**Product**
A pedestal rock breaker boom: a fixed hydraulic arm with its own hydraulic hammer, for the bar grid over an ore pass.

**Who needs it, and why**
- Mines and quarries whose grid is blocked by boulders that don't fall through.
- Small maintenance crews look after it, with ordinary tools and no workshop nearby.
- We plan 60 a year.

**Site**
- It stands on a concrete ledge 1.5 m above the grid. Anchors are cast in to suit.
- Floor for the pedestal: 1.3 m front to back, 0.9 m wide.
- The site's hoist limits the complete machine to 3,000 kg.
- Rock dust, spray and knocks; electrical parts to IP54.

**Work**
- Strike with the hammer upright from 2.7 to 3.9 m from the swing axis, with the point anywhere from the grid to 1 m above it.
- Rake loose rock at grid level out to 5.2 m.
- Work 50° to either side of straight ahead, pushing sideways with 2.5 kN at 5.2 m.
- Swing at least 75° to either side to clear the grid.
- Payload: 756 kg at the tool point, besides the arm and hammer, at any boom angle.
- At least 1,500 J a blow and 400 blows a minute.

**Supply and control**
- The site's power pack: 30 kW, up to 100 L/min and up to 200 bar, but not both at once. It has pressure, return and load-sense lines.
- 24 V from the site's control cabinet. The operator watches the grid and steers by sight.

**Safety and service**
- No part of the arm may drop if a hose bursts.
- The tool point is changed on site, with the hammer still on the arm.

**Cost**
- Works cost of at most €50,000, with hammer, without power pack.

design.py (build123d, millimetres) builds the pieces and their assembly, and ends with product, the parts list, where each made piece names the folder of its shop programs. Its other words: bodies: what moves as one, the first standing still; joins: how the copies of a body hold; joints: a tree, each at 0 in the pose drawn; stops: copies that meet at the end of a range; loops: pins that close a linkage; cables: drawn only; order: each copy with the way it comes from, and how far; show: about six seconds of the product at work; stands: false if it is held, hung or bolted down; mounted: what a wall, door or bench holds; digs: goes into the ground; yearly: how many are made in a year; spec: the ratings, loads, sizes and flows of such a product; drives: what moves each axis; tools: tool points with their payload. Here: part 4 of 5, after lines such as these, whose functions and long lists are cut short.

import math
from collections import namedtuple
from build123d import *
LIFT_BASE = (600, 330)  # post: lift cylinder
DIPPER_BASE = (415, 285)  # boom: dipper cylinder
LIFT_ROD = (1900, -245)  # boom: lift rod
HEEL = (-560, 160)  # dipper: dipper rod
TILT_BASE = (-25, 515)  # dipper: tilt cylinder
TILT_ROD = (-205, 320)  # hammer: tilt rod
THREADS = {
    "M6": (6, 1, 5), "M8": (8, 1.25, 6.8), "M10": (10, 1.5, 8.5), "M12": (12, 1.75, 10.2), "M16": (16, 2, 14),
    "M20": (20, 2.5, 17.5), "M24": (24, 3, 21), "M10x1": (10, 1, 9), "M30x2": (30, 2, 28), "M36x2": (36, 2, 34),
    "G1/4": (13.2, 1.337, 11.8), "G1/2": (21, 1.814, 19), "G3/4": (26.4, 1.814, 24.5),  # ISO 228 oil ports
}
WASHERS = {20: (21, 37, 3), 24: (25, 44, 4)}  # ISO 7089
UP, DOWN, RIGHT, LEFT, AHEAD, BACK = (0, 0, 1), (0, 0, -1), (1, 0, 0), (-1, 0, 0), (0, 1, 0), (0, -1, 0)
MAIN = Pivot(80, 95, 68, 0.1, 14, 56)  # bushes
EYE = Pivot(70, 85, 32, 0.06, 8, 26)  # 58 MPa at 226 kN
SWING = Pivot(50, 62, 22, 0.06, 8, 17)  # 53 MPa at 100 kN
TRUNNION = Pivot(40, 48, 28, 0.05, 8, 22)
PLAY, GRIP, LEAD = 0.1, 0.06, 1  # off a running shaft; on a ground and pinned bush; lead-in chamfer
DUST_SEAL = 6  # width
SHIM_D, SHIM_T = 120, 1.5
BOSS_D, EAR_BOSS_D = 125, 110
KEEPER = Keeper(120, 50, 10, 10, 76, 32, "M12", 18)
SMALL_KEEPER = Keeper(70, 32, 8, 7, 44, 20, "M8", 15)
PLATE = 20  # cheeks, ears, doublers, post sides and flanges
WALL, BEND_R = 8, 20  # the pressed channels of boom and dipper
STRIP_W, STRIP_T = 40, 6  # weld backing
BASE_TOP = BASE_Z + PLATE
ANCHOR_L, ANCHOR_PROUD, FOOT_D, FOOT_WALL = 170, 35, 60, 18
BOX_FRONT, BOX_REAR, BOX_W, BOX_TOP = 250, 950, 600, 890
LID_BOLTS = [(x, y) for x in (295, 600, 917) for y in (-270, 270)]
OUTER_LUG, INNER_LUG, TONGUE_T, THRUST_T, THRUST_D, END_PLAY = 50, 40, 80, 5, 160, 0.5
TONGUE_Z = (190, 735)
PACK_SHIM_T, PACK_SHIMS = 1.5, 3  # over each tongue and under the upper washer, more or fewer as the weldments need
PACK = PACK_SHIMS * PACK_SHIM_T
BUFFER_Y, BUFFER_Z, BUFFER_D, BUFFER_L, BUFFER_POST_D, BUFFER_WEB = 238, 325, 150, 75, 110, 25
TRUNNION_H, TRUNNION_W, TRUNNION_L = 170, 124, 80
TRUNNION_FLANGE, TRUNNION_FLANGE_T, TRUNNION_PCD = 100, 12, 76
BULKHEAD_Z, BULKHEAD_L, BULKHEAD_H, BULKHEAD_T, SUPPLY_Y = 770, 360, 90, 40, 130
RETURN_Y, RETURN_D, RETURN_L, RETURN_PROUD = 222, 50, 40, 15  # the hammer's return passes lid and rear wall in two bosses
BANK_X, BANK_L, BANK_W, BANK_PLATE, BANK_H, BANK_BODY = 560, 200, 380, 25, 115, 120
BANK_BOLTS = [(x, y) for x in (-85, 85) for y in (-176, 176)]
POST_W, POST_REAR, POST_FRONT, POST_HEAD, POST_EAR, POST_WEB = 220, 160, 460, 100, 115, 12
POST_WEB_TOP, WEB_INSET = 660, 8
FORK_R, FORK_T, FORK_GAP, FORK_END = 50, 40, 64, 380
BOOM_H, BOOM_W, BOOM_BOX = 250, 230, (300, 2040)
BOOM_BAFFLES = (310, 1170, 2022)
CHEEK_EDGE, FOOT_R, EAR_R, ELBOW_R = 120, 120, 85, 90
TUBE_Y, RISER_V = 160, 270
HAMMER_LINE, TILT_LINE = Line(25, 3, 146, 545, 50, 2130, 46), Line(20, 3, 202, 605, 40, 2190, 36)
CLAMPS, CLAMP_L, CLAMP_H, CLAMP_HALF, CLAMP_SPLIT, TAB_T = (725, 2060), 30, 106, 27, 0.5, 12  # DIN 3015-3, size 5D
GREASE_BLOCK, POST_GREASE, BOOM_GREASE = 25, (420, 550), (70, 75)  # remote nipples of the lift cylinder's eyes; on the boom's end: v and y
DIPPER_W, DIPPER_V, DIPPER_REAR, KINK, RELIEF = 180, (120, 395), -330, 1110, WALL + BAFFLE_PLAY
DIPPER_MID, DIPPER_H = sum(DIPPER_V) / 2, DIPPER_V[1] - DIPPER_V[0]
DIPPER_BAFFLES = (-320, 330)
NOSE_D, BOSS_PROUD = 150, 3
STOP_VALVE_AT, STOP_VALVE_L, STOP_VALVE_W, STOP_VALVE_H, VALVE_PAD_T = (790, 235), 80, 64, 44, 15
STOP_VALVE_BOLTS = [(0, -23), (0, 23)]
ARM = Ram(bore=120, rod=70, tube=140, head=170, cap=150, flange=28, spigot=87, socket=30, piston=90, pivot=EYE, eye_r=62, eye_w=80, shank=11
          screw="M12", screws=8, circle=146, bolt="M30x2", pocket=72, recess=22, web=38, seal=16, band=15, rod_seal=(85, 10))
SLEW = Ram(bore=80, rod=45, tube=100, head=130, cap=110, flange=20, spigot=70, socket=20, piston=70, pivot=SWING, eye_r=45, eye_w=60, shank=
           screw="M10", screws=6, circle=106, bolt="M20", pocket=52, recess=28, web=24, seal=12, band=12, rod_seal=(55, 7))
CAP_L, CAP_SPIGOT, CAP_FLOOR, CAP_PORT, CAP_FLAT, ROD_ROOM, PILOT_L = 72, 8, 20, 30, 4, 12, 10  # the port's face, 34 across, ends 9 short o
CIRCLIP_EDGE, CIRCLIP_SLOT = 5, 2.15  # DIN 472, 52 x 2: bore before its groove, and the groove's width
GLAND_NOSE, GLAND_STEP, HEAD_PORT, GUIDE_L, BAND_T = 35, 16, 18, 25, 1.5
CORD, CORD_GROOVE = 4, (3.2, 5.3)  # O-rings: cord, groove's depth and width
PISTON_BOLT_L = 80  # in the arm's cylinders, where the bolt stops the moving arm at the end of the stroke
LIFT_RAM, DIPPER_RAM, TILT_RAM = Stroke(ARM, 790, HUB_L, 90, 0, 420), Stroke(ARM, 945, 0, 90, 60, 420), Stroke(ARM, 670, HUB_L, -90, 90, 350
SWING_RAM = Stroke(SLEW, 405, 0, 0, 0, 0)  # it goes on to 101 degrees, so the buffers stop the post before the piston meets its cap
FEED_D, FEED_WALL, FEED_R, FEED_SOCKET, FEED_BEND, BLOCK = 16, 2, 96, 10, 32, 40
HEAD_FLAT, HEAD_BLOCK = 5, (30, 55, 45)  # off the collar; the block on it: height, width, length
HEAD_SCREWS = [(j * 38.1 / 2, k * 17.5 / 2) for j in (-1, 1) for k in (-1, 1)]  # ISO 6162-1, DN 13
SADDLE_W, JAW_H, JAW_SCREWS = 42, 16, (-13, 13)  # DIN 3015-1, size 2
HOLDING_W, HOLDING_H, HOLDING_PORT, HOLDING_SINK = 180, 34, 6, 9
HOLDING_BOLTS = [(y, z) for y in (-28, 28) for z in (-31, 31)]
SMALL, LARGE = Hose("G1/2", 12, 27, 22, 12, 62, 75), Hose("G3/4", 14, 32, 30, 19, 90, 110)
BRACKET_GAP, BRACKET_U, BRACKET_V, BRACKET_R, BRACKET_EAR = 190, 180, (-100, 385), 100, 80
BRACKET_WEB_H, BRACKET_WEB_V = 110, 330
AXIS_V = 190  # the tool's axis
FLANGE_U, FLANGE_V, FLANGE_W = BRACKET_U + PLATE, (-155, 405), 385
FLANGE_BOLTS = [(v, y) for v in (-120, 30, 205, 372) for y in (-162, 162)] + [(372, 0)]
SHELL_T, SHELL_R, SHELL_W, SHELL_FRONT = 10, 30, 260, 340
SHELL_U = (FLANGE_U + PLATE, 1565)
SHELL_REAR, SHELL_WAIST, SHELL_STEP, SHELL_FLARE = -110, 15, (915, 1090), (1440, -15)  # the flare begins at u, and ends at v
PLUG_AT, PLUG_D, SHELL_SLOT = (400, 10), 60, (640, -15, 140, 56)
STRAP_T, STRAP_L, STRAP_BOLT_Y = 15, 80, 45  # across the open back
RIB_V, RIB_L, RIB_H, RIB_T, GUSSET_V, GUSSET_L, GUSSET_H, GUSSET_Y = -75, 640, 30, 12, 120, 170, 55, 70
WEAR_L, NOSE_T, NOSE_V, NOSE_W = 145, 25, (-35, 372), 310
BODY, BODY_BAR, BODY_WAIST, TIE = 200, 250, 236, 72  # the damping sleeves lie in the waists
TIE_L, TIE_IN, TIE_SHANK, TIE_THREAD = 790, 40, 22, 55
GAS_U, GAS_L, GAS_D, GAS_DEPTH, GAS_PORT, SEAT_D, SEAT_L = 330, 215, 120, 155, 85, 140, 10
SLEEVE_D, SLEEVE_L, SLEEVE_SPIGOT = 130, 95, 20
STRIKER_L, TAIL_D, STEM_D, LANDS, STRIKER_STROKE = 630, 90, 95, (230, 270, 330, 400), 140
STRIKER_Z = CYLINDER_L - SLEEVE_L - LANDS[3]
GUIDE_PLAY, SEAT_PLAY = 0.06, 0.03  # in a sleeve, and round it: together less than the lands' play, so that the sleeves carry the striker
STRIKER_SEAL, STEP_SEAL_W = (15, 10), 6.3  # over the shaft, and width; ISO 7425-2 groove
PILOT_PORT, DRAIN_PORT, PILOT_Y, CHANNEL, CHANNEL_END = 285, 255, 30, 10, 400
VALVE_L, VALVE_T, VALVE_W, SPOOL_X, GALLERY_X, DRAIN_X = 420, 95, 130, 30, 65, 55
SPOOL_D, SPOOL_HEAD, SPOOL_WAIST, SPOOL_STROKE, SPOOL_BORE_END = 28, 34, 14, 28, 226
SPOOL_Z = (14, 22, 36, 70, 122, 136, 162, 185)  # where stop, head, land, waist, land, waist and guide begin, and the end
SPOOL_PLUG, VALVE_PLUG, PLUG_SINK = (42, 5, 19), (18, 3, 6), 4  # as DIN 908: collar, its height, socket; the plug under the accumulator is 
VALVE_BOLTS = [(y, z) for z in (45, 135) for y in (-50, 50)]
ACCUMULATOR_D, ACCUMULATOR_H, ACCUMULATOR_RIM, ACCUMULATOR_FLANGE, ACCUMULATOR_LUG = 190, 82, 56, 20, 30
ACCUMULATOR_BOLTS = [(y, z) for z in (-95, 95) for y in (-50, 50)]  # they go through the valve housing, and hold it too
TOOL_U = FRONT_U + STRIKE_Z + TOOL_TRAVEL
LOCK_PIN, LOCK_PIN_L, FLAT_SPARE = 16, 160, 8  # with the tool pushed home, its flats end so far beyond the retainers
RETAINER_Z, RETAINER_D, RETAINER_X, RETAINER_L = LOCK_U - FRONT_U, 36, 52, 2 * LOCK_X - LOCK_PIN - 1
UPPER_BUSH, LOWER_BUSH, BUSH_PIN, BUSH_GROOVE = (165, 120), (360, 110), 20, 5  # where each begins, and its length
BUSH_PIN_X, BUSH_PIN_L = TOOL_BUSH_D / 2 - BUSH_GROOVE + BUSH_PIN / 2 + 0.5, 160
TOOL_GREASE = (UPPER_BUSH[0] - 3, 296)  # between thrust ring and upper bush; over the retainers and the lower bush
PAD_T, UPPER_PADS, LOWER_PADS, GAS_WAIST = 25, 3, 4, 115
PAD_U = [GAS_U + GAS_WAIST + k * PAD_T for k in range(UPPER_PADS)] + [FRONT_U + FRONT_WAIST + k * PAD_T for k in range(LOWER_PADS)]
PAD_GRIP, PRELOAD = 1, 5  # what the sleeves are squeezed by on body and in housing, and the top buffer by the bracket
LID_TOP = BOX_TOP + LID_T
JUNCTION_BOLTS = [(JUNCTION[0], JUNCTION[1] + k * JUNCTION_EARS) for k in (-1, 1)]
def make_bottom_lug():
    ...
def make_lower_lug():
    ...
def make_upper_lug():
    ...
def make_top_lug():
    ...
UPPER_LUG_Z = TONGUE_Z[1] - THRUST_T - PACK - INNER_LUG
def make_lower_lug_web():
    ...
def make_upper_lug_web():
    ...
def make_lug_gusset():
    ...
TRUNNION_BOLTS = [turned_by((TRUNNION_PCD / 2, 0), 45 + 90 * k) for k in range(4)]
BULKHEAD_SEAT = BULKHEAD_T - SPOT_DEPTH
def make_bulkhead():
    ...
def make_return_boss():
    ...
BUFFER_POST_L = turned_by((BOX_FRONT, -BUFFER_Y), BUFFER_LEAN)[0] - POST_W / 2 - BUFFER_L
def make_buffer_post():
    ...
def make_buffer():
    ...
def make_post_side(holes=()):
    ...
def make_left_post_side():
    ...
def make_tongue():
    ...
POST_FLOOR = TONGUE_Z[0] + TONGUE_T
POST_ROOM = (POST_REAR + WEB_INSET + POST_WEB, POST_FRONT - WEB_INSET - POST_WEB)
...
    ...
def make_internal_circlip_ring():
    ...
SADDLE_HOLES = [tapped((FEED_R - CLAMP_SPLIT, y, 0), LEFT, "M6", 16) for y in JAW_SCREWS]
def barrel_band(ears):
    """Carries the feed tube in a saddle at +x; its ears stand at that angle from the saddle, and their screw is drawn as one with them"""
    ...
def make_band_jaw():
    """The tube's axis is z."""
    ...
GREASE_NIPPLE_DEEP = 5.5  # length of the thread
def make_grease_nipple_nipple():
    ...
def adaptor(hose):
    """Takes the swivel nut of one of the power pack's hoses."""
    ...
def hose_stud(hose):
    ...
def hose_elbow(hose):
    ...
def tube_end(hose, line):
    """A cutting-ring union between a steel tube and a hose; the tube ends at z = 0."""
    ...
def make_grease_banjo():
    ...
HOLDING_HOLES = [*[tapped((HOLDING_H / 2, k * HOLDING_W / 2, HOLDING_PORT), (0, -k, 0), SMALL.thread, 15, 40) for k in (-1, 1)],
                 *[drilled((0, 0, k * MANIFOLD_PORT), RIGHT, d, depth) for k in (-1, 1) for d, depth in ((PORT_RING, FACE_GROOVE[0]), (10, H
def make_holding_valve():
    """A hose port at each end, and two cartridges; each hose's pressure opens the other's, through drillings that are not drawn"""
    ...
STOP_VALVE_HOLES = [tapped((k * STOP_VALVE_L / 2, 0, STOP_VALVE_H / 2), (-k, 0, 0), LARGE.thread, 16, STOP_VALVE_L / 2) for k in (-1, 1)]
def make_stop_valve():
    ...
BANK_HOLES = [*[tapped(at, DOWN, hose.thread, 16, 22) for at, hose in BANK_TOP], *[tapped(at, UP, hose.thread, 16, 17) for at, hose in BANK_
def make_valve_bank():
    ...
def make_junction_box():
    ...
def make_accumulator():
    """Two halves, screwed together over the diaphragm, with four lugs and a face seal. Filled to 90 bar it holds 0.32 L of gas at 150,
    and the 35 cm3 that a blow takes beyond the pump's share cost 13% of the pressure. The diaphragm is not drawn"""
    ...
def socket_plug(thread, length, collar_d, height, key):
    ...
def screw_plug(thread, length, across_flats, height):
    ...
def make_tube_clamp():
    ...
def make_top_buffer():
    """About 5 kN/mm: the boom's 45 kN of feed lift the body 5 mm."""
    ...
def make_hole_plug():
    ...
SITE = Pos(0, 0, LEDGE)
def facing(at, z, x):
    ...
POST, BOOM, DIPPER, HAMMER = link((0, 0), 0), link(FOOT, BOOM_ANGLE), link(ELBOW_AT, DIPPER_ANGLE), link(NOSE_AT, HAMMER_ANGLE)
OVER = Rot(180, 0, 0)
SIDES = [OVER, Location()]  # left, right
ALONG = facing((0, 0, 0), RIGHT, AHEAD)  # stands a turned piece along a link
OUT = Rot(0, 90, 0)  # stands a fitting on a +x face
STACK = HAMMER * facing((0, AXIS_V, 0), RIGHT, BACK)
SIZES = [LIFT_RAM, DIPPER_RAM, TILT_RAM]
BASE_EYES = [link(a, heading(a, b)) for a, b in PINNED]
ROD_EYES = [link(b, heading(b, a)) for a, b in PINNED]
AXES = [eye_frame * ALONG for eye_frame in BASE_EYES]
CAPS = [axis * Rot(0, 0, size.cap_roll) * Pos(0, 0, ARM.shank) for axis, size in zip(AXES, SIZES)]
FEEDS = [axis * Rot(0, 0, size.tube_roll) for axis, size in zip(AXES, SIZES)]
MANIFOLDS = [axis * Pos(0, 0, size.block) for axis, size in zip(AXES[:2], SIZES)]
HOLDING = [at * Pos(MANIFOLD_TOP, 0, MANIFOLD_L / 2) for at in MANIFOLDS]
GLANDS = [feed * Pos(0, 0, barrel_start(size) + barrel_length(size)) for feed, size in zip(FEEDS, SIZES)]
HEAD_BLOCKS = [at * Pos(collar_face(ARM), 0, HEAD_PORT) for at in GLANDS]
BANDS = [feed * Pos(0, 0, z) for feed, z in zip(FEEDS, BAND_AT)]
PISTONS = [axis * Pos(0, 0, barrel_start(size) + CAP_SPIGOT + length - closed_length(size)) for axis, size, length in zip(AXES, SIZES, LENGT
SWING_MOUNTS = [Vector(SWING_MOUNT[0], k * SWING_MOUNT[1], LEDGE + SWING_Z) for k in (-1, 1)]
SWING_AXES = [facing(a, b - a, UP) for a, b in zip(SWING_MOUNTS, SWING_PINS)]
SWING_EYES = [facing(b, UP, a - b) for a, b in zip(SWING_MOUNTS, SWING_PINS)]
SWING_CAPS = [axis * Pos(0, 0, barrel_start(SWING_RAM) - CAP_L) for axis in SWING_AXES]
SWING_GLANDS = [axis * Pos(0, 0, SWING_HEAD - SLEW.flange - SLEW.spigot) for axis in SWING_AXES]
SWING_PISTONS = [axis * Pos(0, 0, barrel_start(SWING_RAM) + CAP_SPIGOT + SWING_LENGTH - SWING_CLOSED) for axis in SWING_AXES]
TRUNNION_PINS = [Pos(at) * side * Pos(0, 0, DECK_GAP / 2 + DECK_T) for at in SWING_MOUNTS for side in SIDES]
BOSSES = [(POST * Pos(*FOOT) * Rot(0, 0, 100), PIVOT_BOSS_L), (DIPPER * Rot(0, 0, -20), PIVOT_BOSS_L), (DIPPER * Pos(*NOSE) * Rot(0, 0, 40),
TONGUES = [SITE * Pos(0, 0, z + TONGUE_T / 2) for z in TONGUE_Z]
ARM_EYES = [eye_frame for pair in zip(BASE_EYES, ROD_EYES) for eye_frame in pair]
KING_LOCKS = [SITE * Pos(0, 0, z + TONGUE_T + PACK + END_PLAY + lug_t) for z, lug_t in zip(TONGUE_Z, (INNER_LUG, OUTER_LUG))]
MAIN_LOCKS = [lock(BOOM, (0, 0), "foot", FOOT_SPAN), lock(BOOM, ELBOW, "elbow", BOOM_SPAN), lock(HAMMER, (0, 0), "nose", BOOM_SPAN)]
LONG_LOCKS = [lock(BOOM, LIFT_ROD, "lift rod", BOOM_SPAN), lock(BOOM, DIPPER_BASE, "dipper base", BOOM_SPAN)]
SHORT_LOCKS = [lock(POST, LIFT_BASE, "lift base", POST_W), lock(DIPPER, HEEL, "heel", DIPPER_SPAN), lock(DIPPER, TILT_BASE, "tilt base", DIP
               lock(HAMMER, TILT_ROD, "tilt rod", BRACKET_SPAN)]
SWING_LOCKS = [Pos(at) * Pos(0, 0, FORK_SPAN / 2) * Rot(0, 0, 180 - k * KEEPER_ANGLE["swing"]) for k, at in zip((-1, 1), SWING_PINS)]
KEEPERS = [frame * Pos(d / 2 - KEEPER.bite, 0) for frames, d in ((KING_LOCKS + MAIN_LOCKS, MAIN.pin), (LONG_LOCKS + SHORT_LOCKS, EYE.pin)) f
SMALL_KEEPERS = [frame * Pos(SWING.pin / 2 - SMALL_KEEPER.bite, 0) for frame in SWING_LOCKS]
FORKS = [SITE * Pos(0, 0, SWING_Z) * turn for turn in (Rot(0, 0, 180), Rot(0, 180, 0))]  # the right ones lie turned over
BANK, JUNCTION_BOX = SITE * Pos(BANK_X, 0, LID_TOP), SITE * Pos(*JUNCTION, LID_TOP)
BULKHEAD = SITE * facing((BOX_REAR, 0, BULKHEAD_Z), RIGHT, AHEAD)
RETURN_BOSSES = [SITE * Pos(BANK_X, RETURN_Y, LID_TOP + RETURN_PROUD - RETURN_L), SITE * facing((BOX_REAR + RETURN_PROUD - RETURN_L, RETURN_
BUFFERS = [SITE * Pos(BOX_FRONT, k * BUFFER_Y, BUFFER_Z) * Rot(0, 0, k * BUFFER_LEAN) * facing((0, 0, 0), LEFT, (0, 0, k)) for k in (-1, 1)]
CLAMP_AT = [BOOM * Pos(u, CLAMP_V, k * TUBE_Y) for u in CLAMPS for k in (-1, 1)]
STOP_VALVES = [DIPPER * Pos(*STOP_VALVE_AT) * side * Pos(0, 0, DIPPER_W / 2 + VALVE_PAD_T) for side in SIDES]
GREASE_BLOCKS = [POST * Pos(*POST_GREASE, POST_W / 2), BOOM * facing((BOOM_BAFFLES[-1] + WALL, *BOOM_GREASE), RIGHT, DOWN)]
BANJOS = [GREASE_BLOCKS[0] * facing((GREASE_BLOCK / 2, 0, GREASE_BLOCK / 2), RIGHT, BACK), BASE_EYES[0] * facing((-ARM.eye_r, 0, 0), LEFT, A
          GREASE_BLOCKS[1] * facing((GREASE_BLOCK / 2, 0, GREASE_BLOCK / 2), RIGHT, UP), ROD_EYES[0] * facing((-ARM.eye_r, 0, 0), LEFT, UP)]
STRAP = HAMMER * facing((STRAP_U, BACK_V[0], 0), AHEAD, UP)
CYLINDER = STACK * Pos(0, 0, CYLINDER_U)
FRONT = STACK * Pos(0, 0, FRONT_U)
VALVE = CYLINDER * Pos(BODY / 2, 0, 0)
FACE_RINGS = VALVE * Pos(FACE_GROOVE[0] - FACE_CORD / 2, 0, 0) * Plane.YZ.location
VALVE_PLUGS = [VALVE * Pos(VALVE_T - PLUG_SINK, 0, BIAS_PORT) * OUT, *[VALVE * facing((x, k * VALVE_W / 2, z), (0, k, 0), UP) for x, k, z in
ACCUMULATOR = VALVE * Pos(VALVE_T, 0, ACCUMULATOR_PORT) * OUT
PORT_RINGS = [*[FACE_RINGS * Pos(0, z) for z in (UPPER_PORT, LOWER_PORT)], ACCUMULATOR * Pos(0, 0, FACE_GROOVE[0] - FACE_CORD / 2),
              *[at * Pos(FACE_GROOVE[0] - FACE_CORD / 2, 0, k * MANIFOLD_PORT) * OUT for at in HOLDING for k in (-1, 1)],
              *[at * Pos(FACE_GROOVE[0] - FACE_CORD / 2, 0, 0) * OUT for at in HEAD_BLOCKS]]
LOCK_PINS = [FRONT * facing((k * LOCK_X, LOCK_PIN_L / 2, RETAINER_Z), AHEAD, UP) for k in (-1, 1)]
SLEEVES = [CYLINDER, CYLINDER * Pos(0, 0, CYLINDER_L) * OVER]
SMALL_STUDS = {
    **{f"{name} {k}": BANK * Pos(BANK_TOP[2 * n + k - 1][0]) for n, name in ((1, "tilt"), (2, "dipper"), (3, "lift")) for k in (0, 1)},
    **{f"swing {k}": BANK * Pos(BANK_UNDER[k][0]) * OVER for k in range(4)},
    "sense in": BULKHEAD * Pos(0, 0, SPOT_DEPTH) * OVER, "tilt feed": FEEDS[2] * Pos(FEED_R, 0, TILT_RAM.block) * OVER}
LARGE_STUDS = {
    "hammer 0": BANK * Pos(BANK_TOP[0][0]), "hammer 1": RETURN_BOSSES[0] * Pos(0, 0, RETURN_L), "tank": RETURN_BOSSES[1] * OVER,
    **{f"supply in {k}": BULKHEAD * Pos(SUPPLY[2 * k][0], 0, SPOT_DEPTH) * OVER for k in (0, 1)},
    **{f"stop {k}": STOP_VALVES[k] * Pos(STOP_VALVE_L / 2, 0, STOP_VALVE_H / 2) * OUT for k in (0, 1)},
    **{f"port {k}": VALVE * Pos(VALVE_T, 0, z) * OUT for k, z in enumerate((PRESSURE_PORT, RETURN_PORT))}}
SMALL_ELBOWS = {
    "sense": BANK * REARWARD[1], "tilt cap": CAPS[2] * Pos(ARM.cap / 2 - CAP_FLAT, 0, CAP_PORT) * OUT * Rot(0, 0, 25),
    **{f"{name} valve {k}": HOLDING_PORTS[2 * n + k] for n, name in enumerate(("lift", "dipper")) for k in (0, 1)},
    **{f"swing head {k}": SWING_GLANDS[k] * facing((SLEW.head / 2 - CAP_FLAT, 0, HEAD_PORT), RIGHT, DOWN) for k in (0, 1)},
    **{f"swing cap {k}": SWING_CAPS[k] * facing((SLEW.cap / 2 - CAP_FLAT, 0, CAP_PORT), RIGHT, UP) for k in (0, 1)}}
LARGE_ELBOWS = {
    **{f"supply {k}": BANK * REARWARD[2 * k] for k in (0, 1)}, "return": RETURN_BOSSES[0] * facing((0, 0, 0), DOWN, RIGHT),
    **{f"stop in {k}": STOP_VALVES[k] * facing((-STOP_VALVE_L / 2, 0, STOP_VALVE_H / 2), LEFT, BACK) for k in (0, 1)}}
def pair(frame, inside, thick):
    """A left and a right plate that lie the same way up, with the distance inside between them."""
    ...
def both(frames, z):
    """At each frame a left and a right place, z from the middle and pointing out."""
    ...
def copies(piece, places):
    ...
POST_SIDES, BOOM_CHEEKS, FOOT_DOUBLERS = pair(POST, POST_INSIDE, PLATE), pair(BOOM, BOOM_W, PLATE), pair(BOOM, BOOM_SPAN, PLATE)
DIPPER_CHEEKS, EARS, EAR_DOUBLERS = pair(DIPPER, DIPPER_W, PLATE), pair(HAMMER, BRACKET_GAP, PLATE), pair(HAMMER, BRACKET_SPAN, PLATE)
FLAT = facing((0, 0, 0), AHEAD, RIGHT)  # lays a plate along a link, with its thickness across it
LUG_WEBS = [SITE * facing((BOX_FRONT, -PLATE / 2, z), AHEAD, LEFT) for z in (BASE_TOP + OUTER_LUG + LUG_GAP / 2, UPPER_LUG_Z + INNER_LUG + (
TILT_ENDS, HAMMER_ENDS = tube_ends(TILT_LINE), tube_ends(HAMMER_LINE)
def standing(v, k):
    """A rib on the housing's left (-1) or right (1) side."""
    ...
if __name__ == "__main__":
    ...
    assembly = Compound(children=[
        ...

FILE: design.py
        *copies(bolt(12, 25), [SITE * Pos(x, y, LID_TOP) for x, y in LID_BOLTS]),  # Lid bolt
        SITE * Pos(0, 0, BASE_TOP) * make_bottom_lug(),  # Bottom lug-1
        KING_LOCKS[0] * Pos(0, 0, -INNER_LUG) * make_lower_lug(),  # Lower lug-1
        SITE * Pos(0, 0, UPPER_LUG_Z) * make_upper_lug(),  # Upper lug-1
        KING_LOCKS[1] * Pos(0, 0, -OUTER_LUG) * make_top_lug(),  # Top lug-1
        LUG_WEBS[0] * make_lower_lug_web(),  # Lower lug web-1
        LUG_WEBS[1] * make_upper_lug_web(),  # Upper lug web-1
        SITE * facing((BOX_FRONT, PLATE / 2, UPPER_LUG_Z), BACK, LEFT) * make_lug_gusset(),  # Lug gusset-1
        BULKHEAD * make_bulkhead(),  # Bulkhead-1
        *copies(make_return_boss(), RETURN_BOSSES),  # Return boss
        *copies(adaptor(LARGE), [*[BULKHEAD * Pos(y, 0, BULKHEAD_SEAT) for y in (-SUPPLY_Y, SUPPLY_Y)], RETURN_BOSSES[1] * Pos(0, 0, RETURN_L)]),  # Supply adaptor
        BULKHEAD * Pos(0, 0, BULKHEAD_SEAT) * adaptor(SMALL),  # Sense adaptor-1
        *copies(make_buffer_post(), BUFFERS),  # Buffer post
        *copies(make_buffer(), [at * Pos(0, 0, BUFFER_POST_L) for at in BUFFERS]),  # Buffer
        *copies(bolt(16, 50), [at * Pos(0, 0, BUFFER_POST_L + BUFFER_WEB) for at in BUFFERS]),  # Buffer bolt
        BANK * make_valve_bank(),  # Valve bank-1
        *copies(cap_screw(10, 35), [BANK * Pos(x, y, BANK_PLATE) for x, y in BANK_BOLTS]),  # Bank screw
        JUNCTION_BOX * make_junction_box(),  # Junction box-1
        *copies(cap_screw(6, 12), [SITE * Pos(x, y, LID_TOP + 4) for x, y in JUNCTION_BOLTS]),  # Box screw
        *copies(make_trunnion_pin(), TRUNNION_PINS),  # Trunnion pin
        *copies(bolt(10, 25), [at * Pos(x, y, TRUNNION_FLANGE_T) for at in TRUNNION_PINS for x, y in TRUNNION_BOLTS]),  # Trunnion bolt
        *copies(make_grease_nipple_nipple(), [at * Pos(0, 0, TRUNNION_FLANGE_T) for at in TRUNNION_PINS]),  # Trunnion nipple
        *copies(make_thrust_washer(), [SITE * Pos(0, 0, z - THRUST_T) for z in TONGUE_Z]),  # Thrust washer
        *copies(make_pack_shim(), [SITE * Pos(0, 0, z + k * PACK_SHIM_T) for z in (TONGUE_Z[1] - THRUST_T - PACK, *[z + TONGUE_T + END_PLAY for z in TONGUE_Z]) for k in range(PACK_SHIMS)]),  # Pack shim

        POST_SIDES[0] * make_left_post_side(),  # Left post side-1
        POST_SIDES[1] * make_post_side(),  # Post side-1
        *copies(make_tongue(), [SITE * Pos(0, 0, z) * Rot(0, 0, 180) for z in TONGUE_Z]),  # Tongue
        SITE * facing((-POST_ROOM[0], 0, POST_FLOOR), RIGHT, UP) * make_post_rear_web(),  # Post rear web-1
        SITE * facing((-POST_ROOM[1], 0, POST_FLOOR), LEFT, UP) * make_post_front_web(),  # Post front web-1
        *copies(make_post_diaphragm(), [SITE * facing((-POST_ROOM[0], 0, z), UP, LEFT) for z in (POST_FLOOR, POST_WEB_TOP - POST_WEB - WEB_INSET)]),  # Post diaphragm
        *copies(make_swing_fork(), [FORKS[0] * Pos(0, 0, -FORK_SPAN / 2), FORKS[1] * Pos(0, 0, FORK_GAP / 2)]),  # Swing fork
        FORKS[0] * Pos(0, 0, FORK_GAP / 2) * make_left_swing_fork(),  # Left swing fork-1
        FORKS[1] * Pos(0, 0, -FORK_SPAN / 2) * make_right_swing_fork(),  # Right swing fork-1

        *copies(make_boom_channel(), [BOOM, BOOM * OVER]),  # Boom channel

        *copies(make_boom_baffle(), [BOOM * Pos(u, 0) * ALONG for u in BOOM_BAFFLES]),  # Boom baffle
        *copies(make_boom_strip(), [BOOM * side * Pos(BOOM_BOX[0], WALL - BOOM_H / 2) * FLAT for side in SIDES]),  # Boom strip
        BOOM_CHEEKS[0] * make_left_foot_cheek(),  # Left foot cheek-1
        BOOM_CHEEKS[1] * make_foot_cheek(),  # Foot cheek-1
        BOOM_CHEEKS[0] * make_left_tip_cheek(),  # Left tip cheek-1
        BOOM_CHEEKS[1] * make_tip_cheek(),  # Tip cheek-1
        FOOT_DOUBLERS[0] * make_left_foot_doubler(),  # Left foot doubler-1
        FOOT_DOUBLERS[1] * make_foot_doubler(),  # Foot doubler-1
        *copies(make_clamp_tab(), [at for u in CLAMPS for at in pair(BOOM * Pos(u, CHEEK_EDGE), 2 * (TUBE_Y - CLAMP_HALF - TAB_T), TAB_T)]),  # Clamp tab
        *copies(make_tube_clamp(), [at * Rot(0, a, 0) * Pos(0, 0, -CLAMP_L / 2) for at, k in zip(CLAMP_AT, (-1, 1) * 2) for a in (90 * k, -90 * k)]),  # Tube clamp
        *copies(bolt(8, 65), [at * side * Pos(0, 0, CLAMP_HALF) for at, side in zip(CLAMP_AT, SIDES * 2)]),  # Clamp bolt
        *copies(make_hammer_tube(), [BOOM * Pos(0, 0, k * TUBE_Y) for k in (-1, 1)]),  # Hammer tube
        *copies(make_tilt_tube(), [BOOM * Pos(0, 0, k * TUBE_Y) for k in (-1, 1)]),  # Tilt tube
        *copies(tube_end(LARGE, HAMMER_LINE), HAMMER_ENDS),  # Large union
        *copies(tube_end(SMALL, TILT_LINE), TILT_ENDS),  # Small union

        DIPPER * make_left_dipper_channel(),  # Left dipper channel-1
        DIPPER * make_right_dipper_channel(),  # Right dipper channel-1
        *copies(make_dipper_baffle(), [DIPPER * Pos(u, DIPPER_MID) * ALONG for u in DIPPER_BAFFLES]),  # Dipper baffle
        DIPPER * Pos(KINK, DIPPER_MID) * ALONG * make_kink_plate(),  # Kink plate-1
        DIPPER * Pos(DIPPER_REAR, DIPPER_V[1] - WALL - STRIP_T) * FLAT * make_dipper_top_strip(),  # Dipper top strip-1
        DIPPER * Pos(DIPPER_REAR, DIPPER_V[0] + WALL) * FLAT * make_dipper_bottom_strip(),  # Dipper bottom strip-1
        DIPPER * Pos(*BELLY_START) * Rot(0, 0, BELLY_ANGLE) * Pos(0, -WALL) * FLAT * make_dipper_belly(),  # Dipper belly-1
        *copies(make_nose_cheek(), pair(DIPPER, NOSE_GAP, PLATE)),  # Nose cheek
        DIPPER_CHEEKS[0] * make_left_dipper_cheek(),  # Left dipper cheek-1
        DIPPER_CHEEKS[1] * make_dipper_cheek(),  # Dipper cheek-1
        *copies(make_valve_pad(), [at * Pos(0, 0, -VALVE_PAD_T) for at in STOP_VALVES]),  # Valve pad
        *copies(make_stop_valve(), STOP_VALVES),  # Stop valve
        *copies(cap_screw(8, 55), [at * Pos(x, y, STOP_VALVE_H) for at in STOP_VALVES for x, y in STOP_VALVE_BOLTS]),  # Stop valve screw

        *copies(make_pivot_boss(), [at * Pos(0, 0, -length / 2) for at, length in BOSSES[:2]]),  # Pivot boss
        BOSSES[2][0] * Pos(0, 0, -NOSE_BOSS_L / 2) * make_nose_boss(),  # Nose boss-1
        *copies(make_long_ear_boss(), both([BOOM * Pos(*LIFT_ROD), BOOM * Pos(*DIPPER_BASE)], EYE_GAP / 2)),  # Long ear boss
        *copies(make_short_ear_boss(), both([POST * Pos(*LIFT_BASE), DIPPER * Pos(*HEEL), DIPPER * Pos(*TILT_BASE)], EYE_GAP / 2)),  # Short ear boss
        *copies(make_bracket_boss(), both([HAMMER * Pos(*TILT_ROD)], EYE_GAP / 2)),  # Bracket boss
        *copies(make_main_bush(), [p for at, length in BOSSES for p in both([at], length / 2 - DUST_SEAL - MAIN.bush)] + [at * Pos(0, 0, -MAIN.bush / 2) for at in TONGUES]),  # Main bush
        *copies(u_cup(MAIN.pin - PLAY, MAIN.seat, DUST_SEAL), [p for at, length in BOSSES + [(at, TONGUE_T) for at in TONGUES] for p in both([at], length / 2 - DUST_SEAL)]),  # Main dust seal
        *copies(make_shim(), [p for at, length in BOSSES for p in both([at], length / 2 + 2 - SHIM_T)]),  # Shim
        *copies(make_kingpin(), KING_LOCKS),  # Kingpin
        MAIN_LOCKS[0] * make_foot_pin(),  # Foot pin-1
        *copies(make_main_pin(), MAIN_LOCKS[1:]),  # Main pin
        *copies(make_long_pin(), LONG_LOCKS),  # Long pin
        *copies(make_short_pin(), SHORT_LOCKS),  # Short pin
        *copies(make_swing_pin(), SWING_LOCKS),  # Swing pin
        *copies(make_keeper(), KEEPERS),  # Keeper
        *copies(bolt(12, 25), [at * Pos(KEEPER.row, k * KEEPER.pitch / 2, KEEPER.thick) for at in KEEPERS for k in (-1, 1)]),  # Keeper bolt
        *copies(make_small_keeper(), SMALL_KEEPERS),  # Small keeper
        *copies(bolt(8, 20), [at * Pos(SMALL_KEEPER.row, k * SMALL_KEEPER.pitch / 2, SMALL_KEEPER.thick) for at in SMALL_KEEPERS for k in (-1, 1)]),  # Small keeper bolt
        *copies(make_grease_nipple_nipple(), [at * Pos(d / 2, 0) * OUT for (at, _), d in zip(BOSSES, (BOSS_D, BOSS_D, NOSE_D))]),  # Boss nipple
        *copies(make_grease_nipple_nipple(), [at * Pos(0, 0, KEEPER.proud) for at in KING_LOCKS]),  # Kingpin nipple
        *copies(make_grease_nipple_nipple(), [at * Rot(0, 0, 180) * Pos(ram.eye_r, 0) * OUT for eyes, ram in ((ARM_EYES[2:], ARM), (SWING_EYES, SLEW)) for at in eyes]),  # Eye nipple
        *copies(make_grease_block(), GREASE_BLOCKS),  # Grease block
        *copies(make_grease_nipple_nipple(), [at * Pos(0, 0, GREASE_BLOCK) for at in GREASE_BLOCKS]),  # Block nipple
        *copies(make_grease_banjo(), BANJOS),  # Grease banjo

        *copies(make_eye(), [at * Pos(0, 0, -ARM.eye_w / 2) for at in BASE_EYES]),  # Eye
        *copies(make_rod_eye(), [at * Pos(0, 0, -ARM.eye_w / 2) for at in ROD_EYES]),  # Rod eye
        *copies(make_eye_bush(), both(ARM_EYES, ARM.eye_w / 2 - DUST_SEAL - EYE.bush)),  # Eye bush
        *copies(u_cup(EYE.pin - PLAY, EYE.seat, DUST_SEAL), both(ARM_EYES, ARM.eye_w / 2 - DUST_SEAL)),  # Eye dust seal
        *copies(make_piped_cap(), CAPS[:2]),  # Piped cap
        CAPS[2] * make_cap(),  # Cap-1
        AXES[0] * Pos(0, 0, barrel_start(LIFT_RAM)) * make_lift_barrel(),  # Lift barrel-1
        AXES[1] * Pos(0, 0, barrel_start(DIPPER_RAM)) * make_dipper_barrel(),  # Dipper barrel-1
        AXES[2] * Pos(0, 0, barrel_start(TILT_RAM)) * make_tilt_barrel(),  # Tilt barrel-1
        *copies(make_collar(), [at * Pos(0, 0, -ARM.socket) for at in GLANDS]),  # Collar
        *copies(make_head_block(), HEAD_BLOCKS),  # Head block
        *copies(cap_screw(8, 40), [at * Pos(HEAD_BLOCK[0], y, z) * OUT for at in HEAD_BLOCKS for y, z in HEAD_SCREWS]),  # Head screw
        BANDS[0] * barrel_band(180),  # Lift band-1
        *copies(barrel_band(-90), BANDS[1:]),  # Barrel band
        *copies(make_band_jaw(), [at * Pos(FEED_R, 0, 0) for at in BANDS]),  # Band jaw
        *copies(cap_screw(6, 30), [at * Pos(FEED_R + CLAMP_SPLIT + JAW_H, y, 0) * OUT for at in BANDS for y in JAW_SCREWS]),  # Jaw screw
        FEEDS[2] * Pos(0, 0, TILT_RAM.block) * make_tube_block(),  # Tube block-1
        *copies(make_manifold(), MANIFOLDS),  # Manifold
        AXES[0] * make_lift_cap_tube(),  # Lift cap tube-1
        AXES[1] * make_dipper_cap_tube(),  # Dipper cap tube-1
        FEEDS[0] * Pos(FEED_R, 0, feed_span(LIFT_RAM)[0]) * make_lift_feed_tube(),  # Lift feed tube-1
        AXES[1] * make_dipper_feed_tube(),  # Dipper feed tube-1
        FEEDS[2] * Pos(FEED_R, 0, feed_span(TILT_RAM)[0]) * make_tilt_feed_tube(),  # Tilt feed tube-1
        *copies(make_gland(), GLANDS),  # Gland
        *copies(cap_screw(12, 50), [at * Pos(x, y, ARM.spigot + ARM.flange) for at in GLANDS for x, y in gland_screws(ARM)]),  # Gland screw
        *copies(ring(ARM.rod, ARM.rod + 2 * BAND_T, GUIDE_L), [at * Pos(0, 0, gland_seats(ARM)[0]) for at in GLANDS]),  # Guide band
        *copies(u_cup(ARM.rod - PLAY, *ARM.rod_seal), [at * Pos(0, 0, gland_seats(ARM)[1] + ARM.rod_seal[1] + 1) * OVER for at in GLANDS]),  # Rod seal
        *copies(wiper(ARM), [at * Pos(0, 0, gland_seats(ARM)[2]) for at in GLANDS]),  # Wiper
        *copies(o_ring(ARM.bore), [at * Pos(0, 0, gland_seats(ARM)[3] + CORD_GROOVE[1] / 2) for at in GLANDS]),  # Gland O-ring
        *copies(make_stop_piston(), PISTONS[::2]),  # Stop piston
        PISTONS[1] * make_piston(),  # Piston-1
        *copies(ring(ARM.bore - 2 * BAND_T, ARM.bore - PLAY, ARM.band), [at * Pos(0, 0, z) for at in PISTONS for z in piston_seats(ARM)[:2]]),  # Wear band
        *copies(piston_seal(ARM), [at * Pos(0, 0, piston_seats(ARM)[2]) for at in PISTONS]),  # Piston seal
        *copies(o_ring(ARM.rod, 1), [at * Pos(0, 0, socket_seat(size) + CORD_GROOVE[1] / 2) for at, size in zip(PISTONS, SIZES)]),  # Piston O-ring
        *copies(bolt(30, PISTON_BOLT_L), [at * Pos(0, 0, ARM.recess) * OVER for at in PISTONS]),  # Piston bolt
        PISTONS[0] * Pos(0, 0, ARM.recess + ARM.web) * make_lift_rod(),  # Lift rod-1
        PISTONS[1] * Pos(0, 0, ARM.recess + ARM.web) * make_dipper_rod(),  # Dipper rod-1
        PISTONS[2] * Pos(0, 0, ARM.recess + ARM.web) * make_tilt_rod(),  # Tilt rod-1
        *copies(make_holding_valve(), HOLDING),  # Holding valve
        *copies(cap_screw(8, 40), [at * Pos(HOLDING_H - HOLDING_SINK, y, z) * OUT for at in HOLDING for y, z in HOLDING_BOLTS]),  # Holding screw

        *copies(make_swing_eye(), [at * Pos(0, 0, -SLEW.eye_w / 2) for at in SWING_EYES]),  # Swing eye
        *copies(make_swing_bush(), both(SWING_EYES, SLEW.eye_w / 2 - DUST_SEAL - SWING.bush)),  # Swing bush
        *copies(u_cup(SWING.pin - PLAY, SWING.seat, DUST_SEAL), both(SWING_EYES, SLEW.eye_w / 2 - DUST_SEAL)),  # Swing dust seal
        *copies(make_swing_cap(), SWING_CAPS),  # Swing cap
        *copies(make_swing_barrel(), [at * Pos(0, 0, CAP_L) for at in SWING_CAPS]),  # Swing barrel
        *copies(make_trunnion_block(), [at * Pos(0, 0, -TRUNNION_L / 2) for at in SWING_AXES]),  # Trunnion block
        *copies(make_trunnion_bush(), both([Pos(at) for at in SWING_MOUNTS], TRUNNION_H / 2 - TRUNNION.bush)),  # Trunnion bush
        *copies(make_swing_collar(), [at * Pos(0, 0, -SLEW.socket) for at in SWING_GLANDS]),  # Swing collar
        *copies(make_swing_gland(), SWING_GLANDS),  # Swing gland
        *copies(cap_screw(10, 35), [at * Pos(x, y, SLEW.spigot + SLEW.flange) for at in SWING_GLANDS for x, y in gland_screws(SLEW)]),  # Swing gland screw
        *copies(ring(SLEW.rod, SLEW.rod + 2 * BAND_T, GUIDE_L), [at * Pos(0, 0, gland_seats(SLEW)[0]) for at in SWING_GLANDS]),  # Swing guide band
        *copies(u_cup(SLEW.rod - PLAY, *SLEW.rod_seal), [at * Pos(0, 0, gland_seats(SLEW)[1] + SLEW.rod_seal[1] + 1) * OVER for at in SWING_GLANDS]),  # Swing rod seal
        *copies(wiper(SLEW), [at * Pos(0, 0, gland_seats(SLEW)[2]) for at in SWING_GLANDS]),  # Swing wiper
        *copies(o_ring(SLEW.bore), [at * Pos(0, 0, gland_seats(SLEW)[3] + CORD_GROOVE[1] / 2) for at in SWING_GLANDS]),  # Swing O-ring
        *copies(make_swing_piston(), SWING_PISTONS),  # Swing piston
        *copies(ring(SLEW.bore - 2 * BAND_T, SLEW.bore - PLAY, SLEW.band), [at * Pos(0, 0, z) for at in SWING_PISTONS for z in piston_seats(SLEW)[:2]]),  # Swing wear band
        *copies(piston_seal(SLEW), [at * Pos(0, 0, piston_seats(SLEW)[2]) for at in SWING_PISTONS]),  # Swing piston seal
        *copies(o_ring(SLEW.rod, 1), [at * Pos(0, 0, socket_seat(SWING_RAM) + CORD_GROOVE[1] / 2) for at in SWING_PISTONS]),  # Swing piston O-ring
        *copies(bolt(20, 60), [at * Pos(0, 0, SLEW.recess) * OVER for at in SWING_PISTONS]),  # Swing piston bolt
        *copies(make_cushion_spear(), [at * Pos(0, 0, SPEAR_SEAT) * OVER for at in SWING_PISTONS]),  # Cushion spear
        *copies(make_internal_circlip_ring(), [at * Pos(0, 0, CIRCLIP_EDGE) for at in SWING_PISTONS]),  # Spear circlip
        *copies(make_swing_rod(), [at * Pos(0, 0, SLEW.recess + SLEW.web) for at in SWING_PISTONS]),  # Swing rod

        *copies(hose_stud(SMALL), SMALL_STUDS.values()),  # Small hose end
        *copies(hose_stud(LARGE), LARGE_STUDS.values()),  # Large hose end
        *copies(hose_elbow(SMALL), SMALL_ELBOWS.values()),  # Small hose elbow
        *copies(hose_elbow(LARGE), LARGE_ELBOWS.values()),  # Large hose elbow

        EARS[0] * make_left_bracket_ear(),  # Left bracket ear-1
        EARS[1] * make_bracket_ear(),  # Bracket ear-1
        EAR_DOUBLERS[0] * make_left_bracket_doubler(),  # Left bracket doubler-1
        EAR_DOUBLERS[1] * make_bracket_doubler(),  # Bracket doubler-1
        HAMMER * Pos(BRACKET_U - BRACKET_WEB_H, BRACKET_WEB_V) * FLAT * make_bracket_web(),  # Bracket web-1
        STACK * Pos(0, 0, BRACKET_U) * make_bracket_plate(),  # Bracket plate-1
        STACK * Pos(0, 0, FLANGE_U) * make_housing_flange(),  # Housing flange-1
        *copies(bolt(20, 70), [STACK * Pos(AXIS_V - v, y, BRACKET_U) * OVER for v, y in FLANGE_BOLTS]),  # Flange bolt
        *copies(ring(*WASHERS[20]), [STACK * Pos(AXIS_V - v, y, SHELL_U[0]) for v, y in FLANGE_BOLTS]),  # Flange washer
        *copies(nut(20), [STACK * Pos(AXIS_V - v, y, SHELL_U[0] + WASHERS[20][2]) for v, y in FLANGE_BOLTS]),  # Flange nut
        HAMMER * make_left_shell(),  # Left shell-1
        HAMMER * make_right_shell(),  # Right shell-1
        HAMMER * make_housing_back(),  # Housing back-1
        STRAP * Pos(0, 0, -STRAP_T) * make_back_strap(),  # Back strap-1
        STRAP * make_back_pad(),  # Back pad-1
        *copies(bolt(16, 50), [STRAP * Pos(k * STRAP_BOLT_Y, 0, -STRAP_T) * OVER for k in (-1, 1)]),  # Pad bolt
        *copies(make_housing_rib(), [standing(RIB_V, k) for k in (-1, 1)]),  # Housing rib
        *copies(make_gusset(), [standing(GUSSET_V, k) for k in (-1, 1)] + list(pair(HAMMER * Pos(SHELL_U[0], SHELL_FRONT), 2 * GUSSET_Y, RIB_T))),  # Gusset
        *copies(make_side_wear_plate(), both([HAMMER * Pos(SHELL_U[1] - WEAR_L, (SHELL_BEND_V + SHELL_WAIST) / 2)], SHELL_W / 2)),  # Side wear plate
        HAMMER * Pos(SHELL_U[1] - WEAR_L, SHELL_FRONT) * FLAT * make_front_wear_plate(),  # Front wear plate-1
        STACK * Pos(0, 0, SHELL_U[1]) * make_nose_plate(),  # Nose plate-1
        *copies(make_hole_plug(), both([HAMMER * Pos(*PLUG_AT)], SHELL_W / 2)),  # Hole plug
        *copies(make_bottom_buffer(), [STACK * Pos(0, 0, SHELL_U[1] - k * PAD_T) for k in (1, 2)]),  # Bottom buffer
        *copies(make_damping_sleeve(), [STACK * Pos(0, 0, u) for u in PAD_U]),  # Damping sleeve
        STACK * Pos(0, 0, FLANGE_U - PRELOAD) * make_top_buffer(),  # Top buffer-1

        STACK * Pos(0, 0, GAS_U) * make_gas_head(),  # Gas head-1
        STACK * Pos(BODY / 2, 0, GAS_U + GAS_PORT) * OUT * screw_plug("G1/4", 12, 22, 30),  # Charging valve-1
        CYLINDER * make_hammer_cylinder(),  # Hammer cylinder-1
        FRONT * make_front_head(),  # Front head-1
        FRONT * make_thrust_ring(),  # Thrust ring-1
        *copies(make_tie_rod(), [FRONT * Pos(x, y, TIE_IN - TIE_L) for x, y in TIES]),  # Tie rod
        *copies(ring(*WASHERS[24]), [STACK * Pos(x, y, GAS_U) * OVER for x, y in TIES]),  # Tie washer
        *copies(nut(24), [STACK * Pos(x, y, GAS_U - WASHERS[24][2]) * OVER for x, y in TIES]),  # Tie nut
        SLEEVES[0] * make_upper_sleeve(),  # Upper sleeve-1
        SLEEVES[1] * make_lower_sleeve(),  # Lower sleeve-1
        *copies(u_cup(TAIL_D - GUIDE_PLAY, TAIL_D + STRIKER_SEAL[0], STRIKER_SEAL[1]), [SLEEVES[0] * Pos(0, 0, SLEEVE_SEALS[0] + STRIKER_SEAL[1] + 1) * OVER, SLEEVES[0] * Pos(0, 0, SLEEVE_SEALS[1])]),  # Tail seal
        *copies(u_cup(STEM_D - GUIDE_PLAY, STEM_D + STRIKER_SEAL[0], STRIKER_SEAL[1]), [SLEEVES[1] * Pos(0, 0, SLEEVE_SEALS[0] + STRIKER_SEAL[1] + 1) * OVER, SLEEVES[1] * Pos(0, 0, SLEEVE_SEALS[1])]),  # Stem seal
        SLEEVES[0] * Pos(0, 0, STEP_SEAL_Z) * step_seal(TAIL_D),  # Tail step seal-1
        SLEEVES[1] * Pos(0, 0, STEP_SEAL_Z) * step_seal(STEM_D),  # Stem step seal-1
        *copies(o_ring(GAS_D), [at * Pos(0, 0, SLEEVE_CORDS[0] + CORD_GROOVE[1] / 2) for at in SLEEVES]),  # Spigot O-ring
        *copies(o_ring(SLEEVE_D), [at * Pos(0, 0, z + CORD_GROOVE[1] / 2) for at in SLEEVES for z in SLEEVE_CORDS[1:]]),  # Sleeve O-ring
        CYLINDER * Pos(0, 0, STRIKER_Z) * make_striker(),  # Striker-1
        *copies(make_port_ring(), PORT_RINGS),  # Port O-ring
        *copies(make_channel_ring(), [FACE_RINGS * Pos(k * PILOT_Y, CHANNEL_Z) for k in (-1, 1)]),  # Channel O-ring
        VALVE * make_valve_housing(),  # Valve housing-1
        VALVE * Pos(SPOOL_X, 0, SPOOL_STROKE) * make_spool(),  # Spool-1
        VALVE * Pos(SPOOL_X, 0, 0) * OVER * socket_plug("M36x2", SPOOL_Z[0], *SPOOL_PLUG),  # Spool plug-1
        VALVE * Pos(GALLERY_X, 0, VALVE_L) * screw_plug(LARGE.thread, LARGE.stud, LARGE.hexagon, 10),  # Gallery plug-1
        *copies(socket_plug("G1/4", 12, *VALVE_PLUG), VALVE_PLUGS),  # Valve plug

        *copies(cap_screw(12, 110), [VALVE * Pos(VALVE_T, y, z) * OUT for y, z in VALVE_BOLTS]),  # Valve screw
        ACCUMULATOR * make_accumulator(),  # Accumulator-1
        *copies(cap_screw(12, 130), [ACCUMULATOR * Pos(z, y, ACCUMULATOR_FLANGE) for y, z in ACCUMULATOR_BOLTS]),  # Accumulator screw
        FRONT * Pos(0, 0, UPPER_BUSH[0]) * make_upper_tool_bush(),  # Upper tool bush-1
        FRONT * Pos(0, 0, LOWER_BUSH[0]) * make_lower_tool_bush(),  # Lower tool bush-1
        *copies(stud(BUSH_PIN, BUSH_PIN_L), [FRONT * facing((BUSH_PIN_X, BUSH_PIN_L / 2, z), AHEAD, UP) for z in BUSH_PIN_Z]),  # Bush pin
        *copies(make_retainer(), [FRONT * Pos(-RETAINER_L / 2, k * RETAINER_X, RETAINER_Z) * OUT for k in (-1, 1)]),  # Retainer
        *copies(stud(LOCK_PIN, LOCK_PIN_L), LOCK_PINS),  # Lock pin
        *copies(make_grease_nipple_nipple(), [FRONT * Pos(BODY / 2, 0, z) * OUT for z in TOOL_GREASE]),  # Tool nipple
        STACK * Pos(0, 0, TOOL_U) * Rot(0, 0, 90) * make_tool(),  # Tool-1
    ])


# ================================================================ the product
def n(name, *numbers):
    return [f"{name}-{k}" for k in numbers or (1,)]


def ones(*names):
    return [f"{name}-1" for name in names]


def run(name, first, last):
    return n(name, *range(first, last + 1))


def each(name, k, count):
    """The copies of a piece that belong to unit k (from 0), where each unit has count of them."""
    return run(name, k * count + 1, (k + 1) * count)


def point(frame, at=(0, 0, 0)):
    return [round(v, 3) for v in (frame * Pos(*at)).position]


def way(frame, direction=UP):
    return [round(v, 6) for v in (frame * Pos(*direction)).position - frame.position]


RED, BLACK = "#d2321e paint", "black paint"
S355, ALLOY = "structural steel S355", "alloy steel 42CrMo4"
MADE = {
    (S355, RED): ["Base plate", "Foot", "Sole plate", "Front wall", "Jamb", "Side wall", "Rear wall", "Hatch", "Wall stiffener", "Deck", "Top rim", "Lid", "Bottom lug", "Lower lug", "Upper lug", "Top lug", "Bulkhead", "Buffer post",
                  "Lower lug web", "Upper lug web", "Lug gusset", "Return boss",
                  "Left post side", "Post side", "Tongue", "Post rear web", "Post front web", "Post diaphragm", "Swing fork", "Left swing fork", "Right swing fork",
                  "Boom channel", "Boom baffle", "Boom strip", "Left foot cheek", "Foot cheek", "Left tip cheek", "Tip cheek", "Left foot doubler", "Foot doubler", "Clamp tab",
                  "Left dipper channel", "Right dipper channel", "Dipper baffle", "Kink plate", "Dipper top strip", "Dipper bottom strip", "Dipper belly", "Nose cheek", "Left dipper cheek", "Dipper cheek",
                  "Valve pad", "Grease block", "Pivot boss", "Nose boss", "Long ear boss", "Short ear boss", "Bracket boss",
                  "Left bracket ear", "Bracket ear", "Left bracket doubler", "Bracket doubler", "Bracket web", "Bracket plate", "Housing flange", "Left shell", "Right shell",
                  "Housing back", "Back strap", "Housing rib", "Gusset", "Side wear plate", "Front wear plate", "Nose plate"],
    (S355, BLACK): ["Eye", "Rod eye", "Cap", "Piped cap", "Lift barrel", "Dipper barrel", "Tilt barrel", "Collar", "Head block", "Tube block", "Manifold",
                    "Swing eye", "Swing cap", "Swing barrel", "Trunnion block", "Swing collar"],
    ("mild steel S235", BLACK): ["Lift feed tube", "Dipper feed tube", "Tilt feed tube", "Lift cap tube", "Dipper cap tube", "Hammer tube", "Tilt tube"],
    (S355, "zinc steel"): ["Keeper", "Small keeper"],
    ("steel DC01", "zinc steel"): ["Shim", "Pack shim"],
    (ALLOY, "zinc steel"): ["Kingpin", "Foot pin", "Main pin", "Long pin", "Short pin", "Swing pin", "Trunnion pin"],
    (ALLOY, "blackened steel"): ["Gas head", "Hammer cylinder", "Front head", "Valve housing", "Tie rod", "Tool"],
    (ALLOY, "steel"): ["Striker", "Spool", "Thrust ring", "Upper tool bush", "Lower tool bush", "Retainer", "Eye bush", "Swing bush", "Trunnion bush"],
    ("steel C45", "chrome"): ["Lift rod", "Dipper rod", "Tilt rod", "Swing rod"],
    ("ductile iron", BLACK): ["Gland", "Swing gland"],
    ("ductile iron", "cast iron"): ["Piston", "Stop piston", "Swing piston", "Upper sleeve", "Lower sleeve"],
    ("phosphor bronze", "bronze"): ["Main bush", "Thrust washer", "Cushion spear"],
    ("TPU", "#b98a4a plastic"): ["Damping sleeve"],
    ("rubber NR", "black rubber"): ["Bottom buffer"],
    ("PA6", "black plastic"): ["Back pad"],
}
# Screws and rods are class 10.9 and nuts class 10, all with thread locker. Of each anchor, the length cast into the ledge is left off
STANDARD = {
    "Anchor": f"ROD M20x{ANCHOR_L}", "Anchor washer": "ISO7089 M20", "Anchor nut": "ISO4032 M20", "Lid bolt": "ISO4017 M12x25", "Buffer bolt": "ISO4017 M16x50",
    "Bank screw": "ISO4762 M10x35", "Box screw": "ISO4762 M6x12", "Trunnion bolt": "ISO4017 M10x25", "Clamp bolt": "ISO4017 M8x65", "Stop valve screw": "ISO4762 M8x55",
    "Keeper bolt": "ISO4017 M12x25", "Small keeper bolt": "ISO4017 M8x20", "Gland screw": "ISO4762 M12x50", "Swing gland screw": "ISO4762 M10x35",
    "Swing piston bolt": "ISO4017 M20x60", "Flange bolt": "ISO4017 M20x70", "Flange washer": "ISO7089 M20", "Flange nut": "ISO4032 M20",
    "Tie washer": "ISO7089 M24", "Tie nut": "ISO4032 M24", "Valve screw": "ISO4762 M12x110", "Hatch bolt": "ISO4017 M8x12",
    "Holding screw": "ISO4762 M8x40", "Head screw": "ISO4762 M8x40", "Jaw screw": "ISO4762 M6x30", "Accumulator screw": "ISO4762 M12x130", "Pad bolt": "ISO4017 M16x50",
}


def male(thread, length):
    return {"male": True, "d": THREADS[thread][0], "pitch": THREADS[thread][1], "from": [0, 0, 0], "to": [0, 0, -length]}


def female(holes):
    return [{"male": False, "d": THREADS[h.thread][0], "pitch": THREADS[h.thread][1], "from": list(h.at), "to": [a + b * h.thread_depth for a, b in zip(h.at, h.along)]}
            for h in holes if h.thread]


def unit(name, material, finish, grams, *threads):
    return {"bought": name, "material": material, "finish": finish, "grams": grams, **({"threads": list(threads)} if threads else {})}


def seal(name, grams):
    return unit(name, "polyurethane rubber", "#2a5fb0 rubber", grams)


def band(name, grams):
    return {**unit(name, "PTFE", "#a8763e plastic", grams), "flexible": True}


def cord(bore, thick=CORD):
    return unit(f"O-ring {bore} x {thick}, NBR 90", "rubber NBR", "black rubber", round((bore + thick) * thick ** 2 / 330, 1))


NIPPLE = unit("grease nipple M10x1, DIN 71412 A, straight", "zinc steel", "zinc steel", 6.1, male("M10x1", GREASE_NIPPLE_DEEP))
BOUGHT = {
    "Buffer": unit("polyurethane buffer 150 x 75 with a steel insert", "polyurethane", "#b98a4a plastic", 1550),
    "Top buffer": unit("polyurethane hammer top buffer 140 x 145, 95 Shore A", "polyurethane rubber", "#b98a4a plastic", 2560),
    "Tube clamp": unit("twin tube clamp, DIN 3015-3 size 5D, bored 25 / 20: one jaw", "aluminium", "aluminium", 190),
    "Hole plug": unit("rubber hole plug 60", "rubber NBR", "black rubber", 60),
    "Valve bank": unit("five-section load-sensing valve bank 120 L/min 250 bar, 24 V 30 W proportional solenoids, main relief 200 bar; tilt and swing with 230 bar port reliefs "
                       "to tank and refill checks on both ports, lift and dipper with motor spools, hammer single-acting and open to tank at rest", "cast iron", BLACK, 42000, *female(BANK_HOLES)),
    "Junction box": unit("junction box IP66 with terminals, two glands and a keyed 19-pin socket, 24 V 10 A", "aluminium", "dark grey paint", 900),
    "Holding valve": unit("dual counterbalance valve, flange-mounted, G 1/2, 350 bar, set to 260, ratio 4", "steel", "zinc steel", 3500, *female(HOLDING_HOLES)),
    "Grease banjo": unit("grease hose end DN4 with banjo M10x1", "steel", "zinc steel", 30, male("M10x1", 7)),
    "Stop valve": unit("hammer line stop valve G 3/4, 350 bar", "steel", "zinc steel", 1350, *female(STOP_VALVE_HOLES)),
    "Accumulator": unit("hydraulic diaphragm accumulator for hammers, flange-mounted, flat, 190 x 82, 0.5 L, 250 bar, filled with nitrogen to 90 bar", "steel", "blackened steel", 12000),
    "Charging valve": unit("nitrogen charging valve G 1/4", "steel", "zinc steel", 100, male("G1/4", 12)),
    "Piston bolt": unit("hexagon bolt ISO 8676 M30x2x80, class 10.9, with thread locker", "steel", "zinc steel", 690, male(ARM.bolt, PISTON_BOLT_L)),
    "Spool plug": unit("socket screw plug M36x2, 400 bar, with its seal", "steel", "zinc steel", 140, male("M36x2", SPOOL_Z[0])),
    "Valve plug": unit("socket screw plug G 1/4, 400 bar, with its seal", "steel", "zinc steel", 17, male("G1/4", 12)),
    "Gallery plug": unit("screw plug G 3/4 with its seal", "steel", "zinc steel", 130, male(LARGE.thread, LARGE.stud)),
    "Bush pin": unit("spring pin 20 x 160, ISO 8752", "spring steel", "blackened steel", 255),
    "Lock pin": unit("spring pin 16 x 160, ISO 8752", "spring steel", "blackened steel", 150),
    "Spear circlip": {**unit("bore circlip DIN 472 52 x 2, groove 55 x 2.15", "spring steel", "blackened spring steel", 8.8), "flexible": True},
    "Lift band": unit("cylinder band clamp 140 with its M10 screw and a saddle for a 16 tube opposite", "steel", BLACK, 500, *female(SADDLE_HOLES)),
    "Barrel band": unit("cylinder band clamp 140 with its M10 screw and a saddle for a 16 tube at a right angle", "steel", BLACK, 500, *female(SADDLE_HOLES)),
    "Band jaw": unit("tube clamp, DIN 3015-1 size 2, bored 16: one jaw", "aluminium", "aluminium", 36),
    "Supply adaptor": unit("hydraulic adaptor G 3/4 x G 3/4, 60 degree cone", "steel", "zinc steel", 110, male(LARGE.thread, LARGE.stud)),
    "Sense adaptor": unit("hydraulic adaptor G 1/2 x G 1/2, 60 degree cone", "steel", "zinc steel", 85, male(SMALL.thread, SMALL.stud)),
    "Small hose end": unit("hose end DN12, straight, with G 1/2 adaptor", "steel", "zinc steel", 220, male(SMALL.thread, SMALL.stud)),
    "Large hose end": unit("hose end DN19, straight, with G 3/4 adaptor", "steel", "zinc steel", 290, male(LARGE.thread, LARGE.stud)),
    "Small hose elbow": unit("hose end DN12, 90 degrees, with G 1/2 adaptor", "steel", "zinc steel", 260, male(SMALL.thread, SMALL.stud)),
    "Large hose elbow": unit("hose end DN19, 90 degrees, with G 3/4 adaptor", "steel", "zinc steel", 400, male(LARGE.thread, LARGE.stud)),
    "Small union": unit("hose end DN12 with cutting-ring union 20S, ISO 8434-1", "steel", "zinc steel", 250),
    "Large union": unit("hose end DN19 with cutting-ring union 25S, ISO 8434-1", "steel", "zinc steel", 410),
    "Boss nipple": NIPPLE, "Kingpin nipple": NIPPLE, "Eye nipple": NIPPLE, "Block nipple": NIPPLE, "Trunnion nipple": NIPPLE, "Tool nipple": NIPPLE,
    "Main dust seal": seal("pin dust seal 80 x 95 x 6", 13), "Eye dust seal": seal("pin dust seal 70 x 85 x 6", 11), "Swing dust seal": seal("pin dust seal 50 x 62 x 6", 6),
    "Rod seal": seal("U-cup rod seal 70 x 85 x 10, 400 bar", 18), "Swing rod seal": seal("U-cup rod seal 45 x 55 x 7, 400 bar", 6),
    "Tail seal": seal("U-cup rod seal 90 x 105 x 10, 400 bar", 22), "Stem seal": seal("U-cup rod seal 95 x 110 x 10, 400 bar", 23),
    "Tail step seal": unit("step seal 90 x 105 x 6.3, ISO 7425-2: PTFE ring on an NBR O-ring", "rubber NBR", "black rubber", 20),
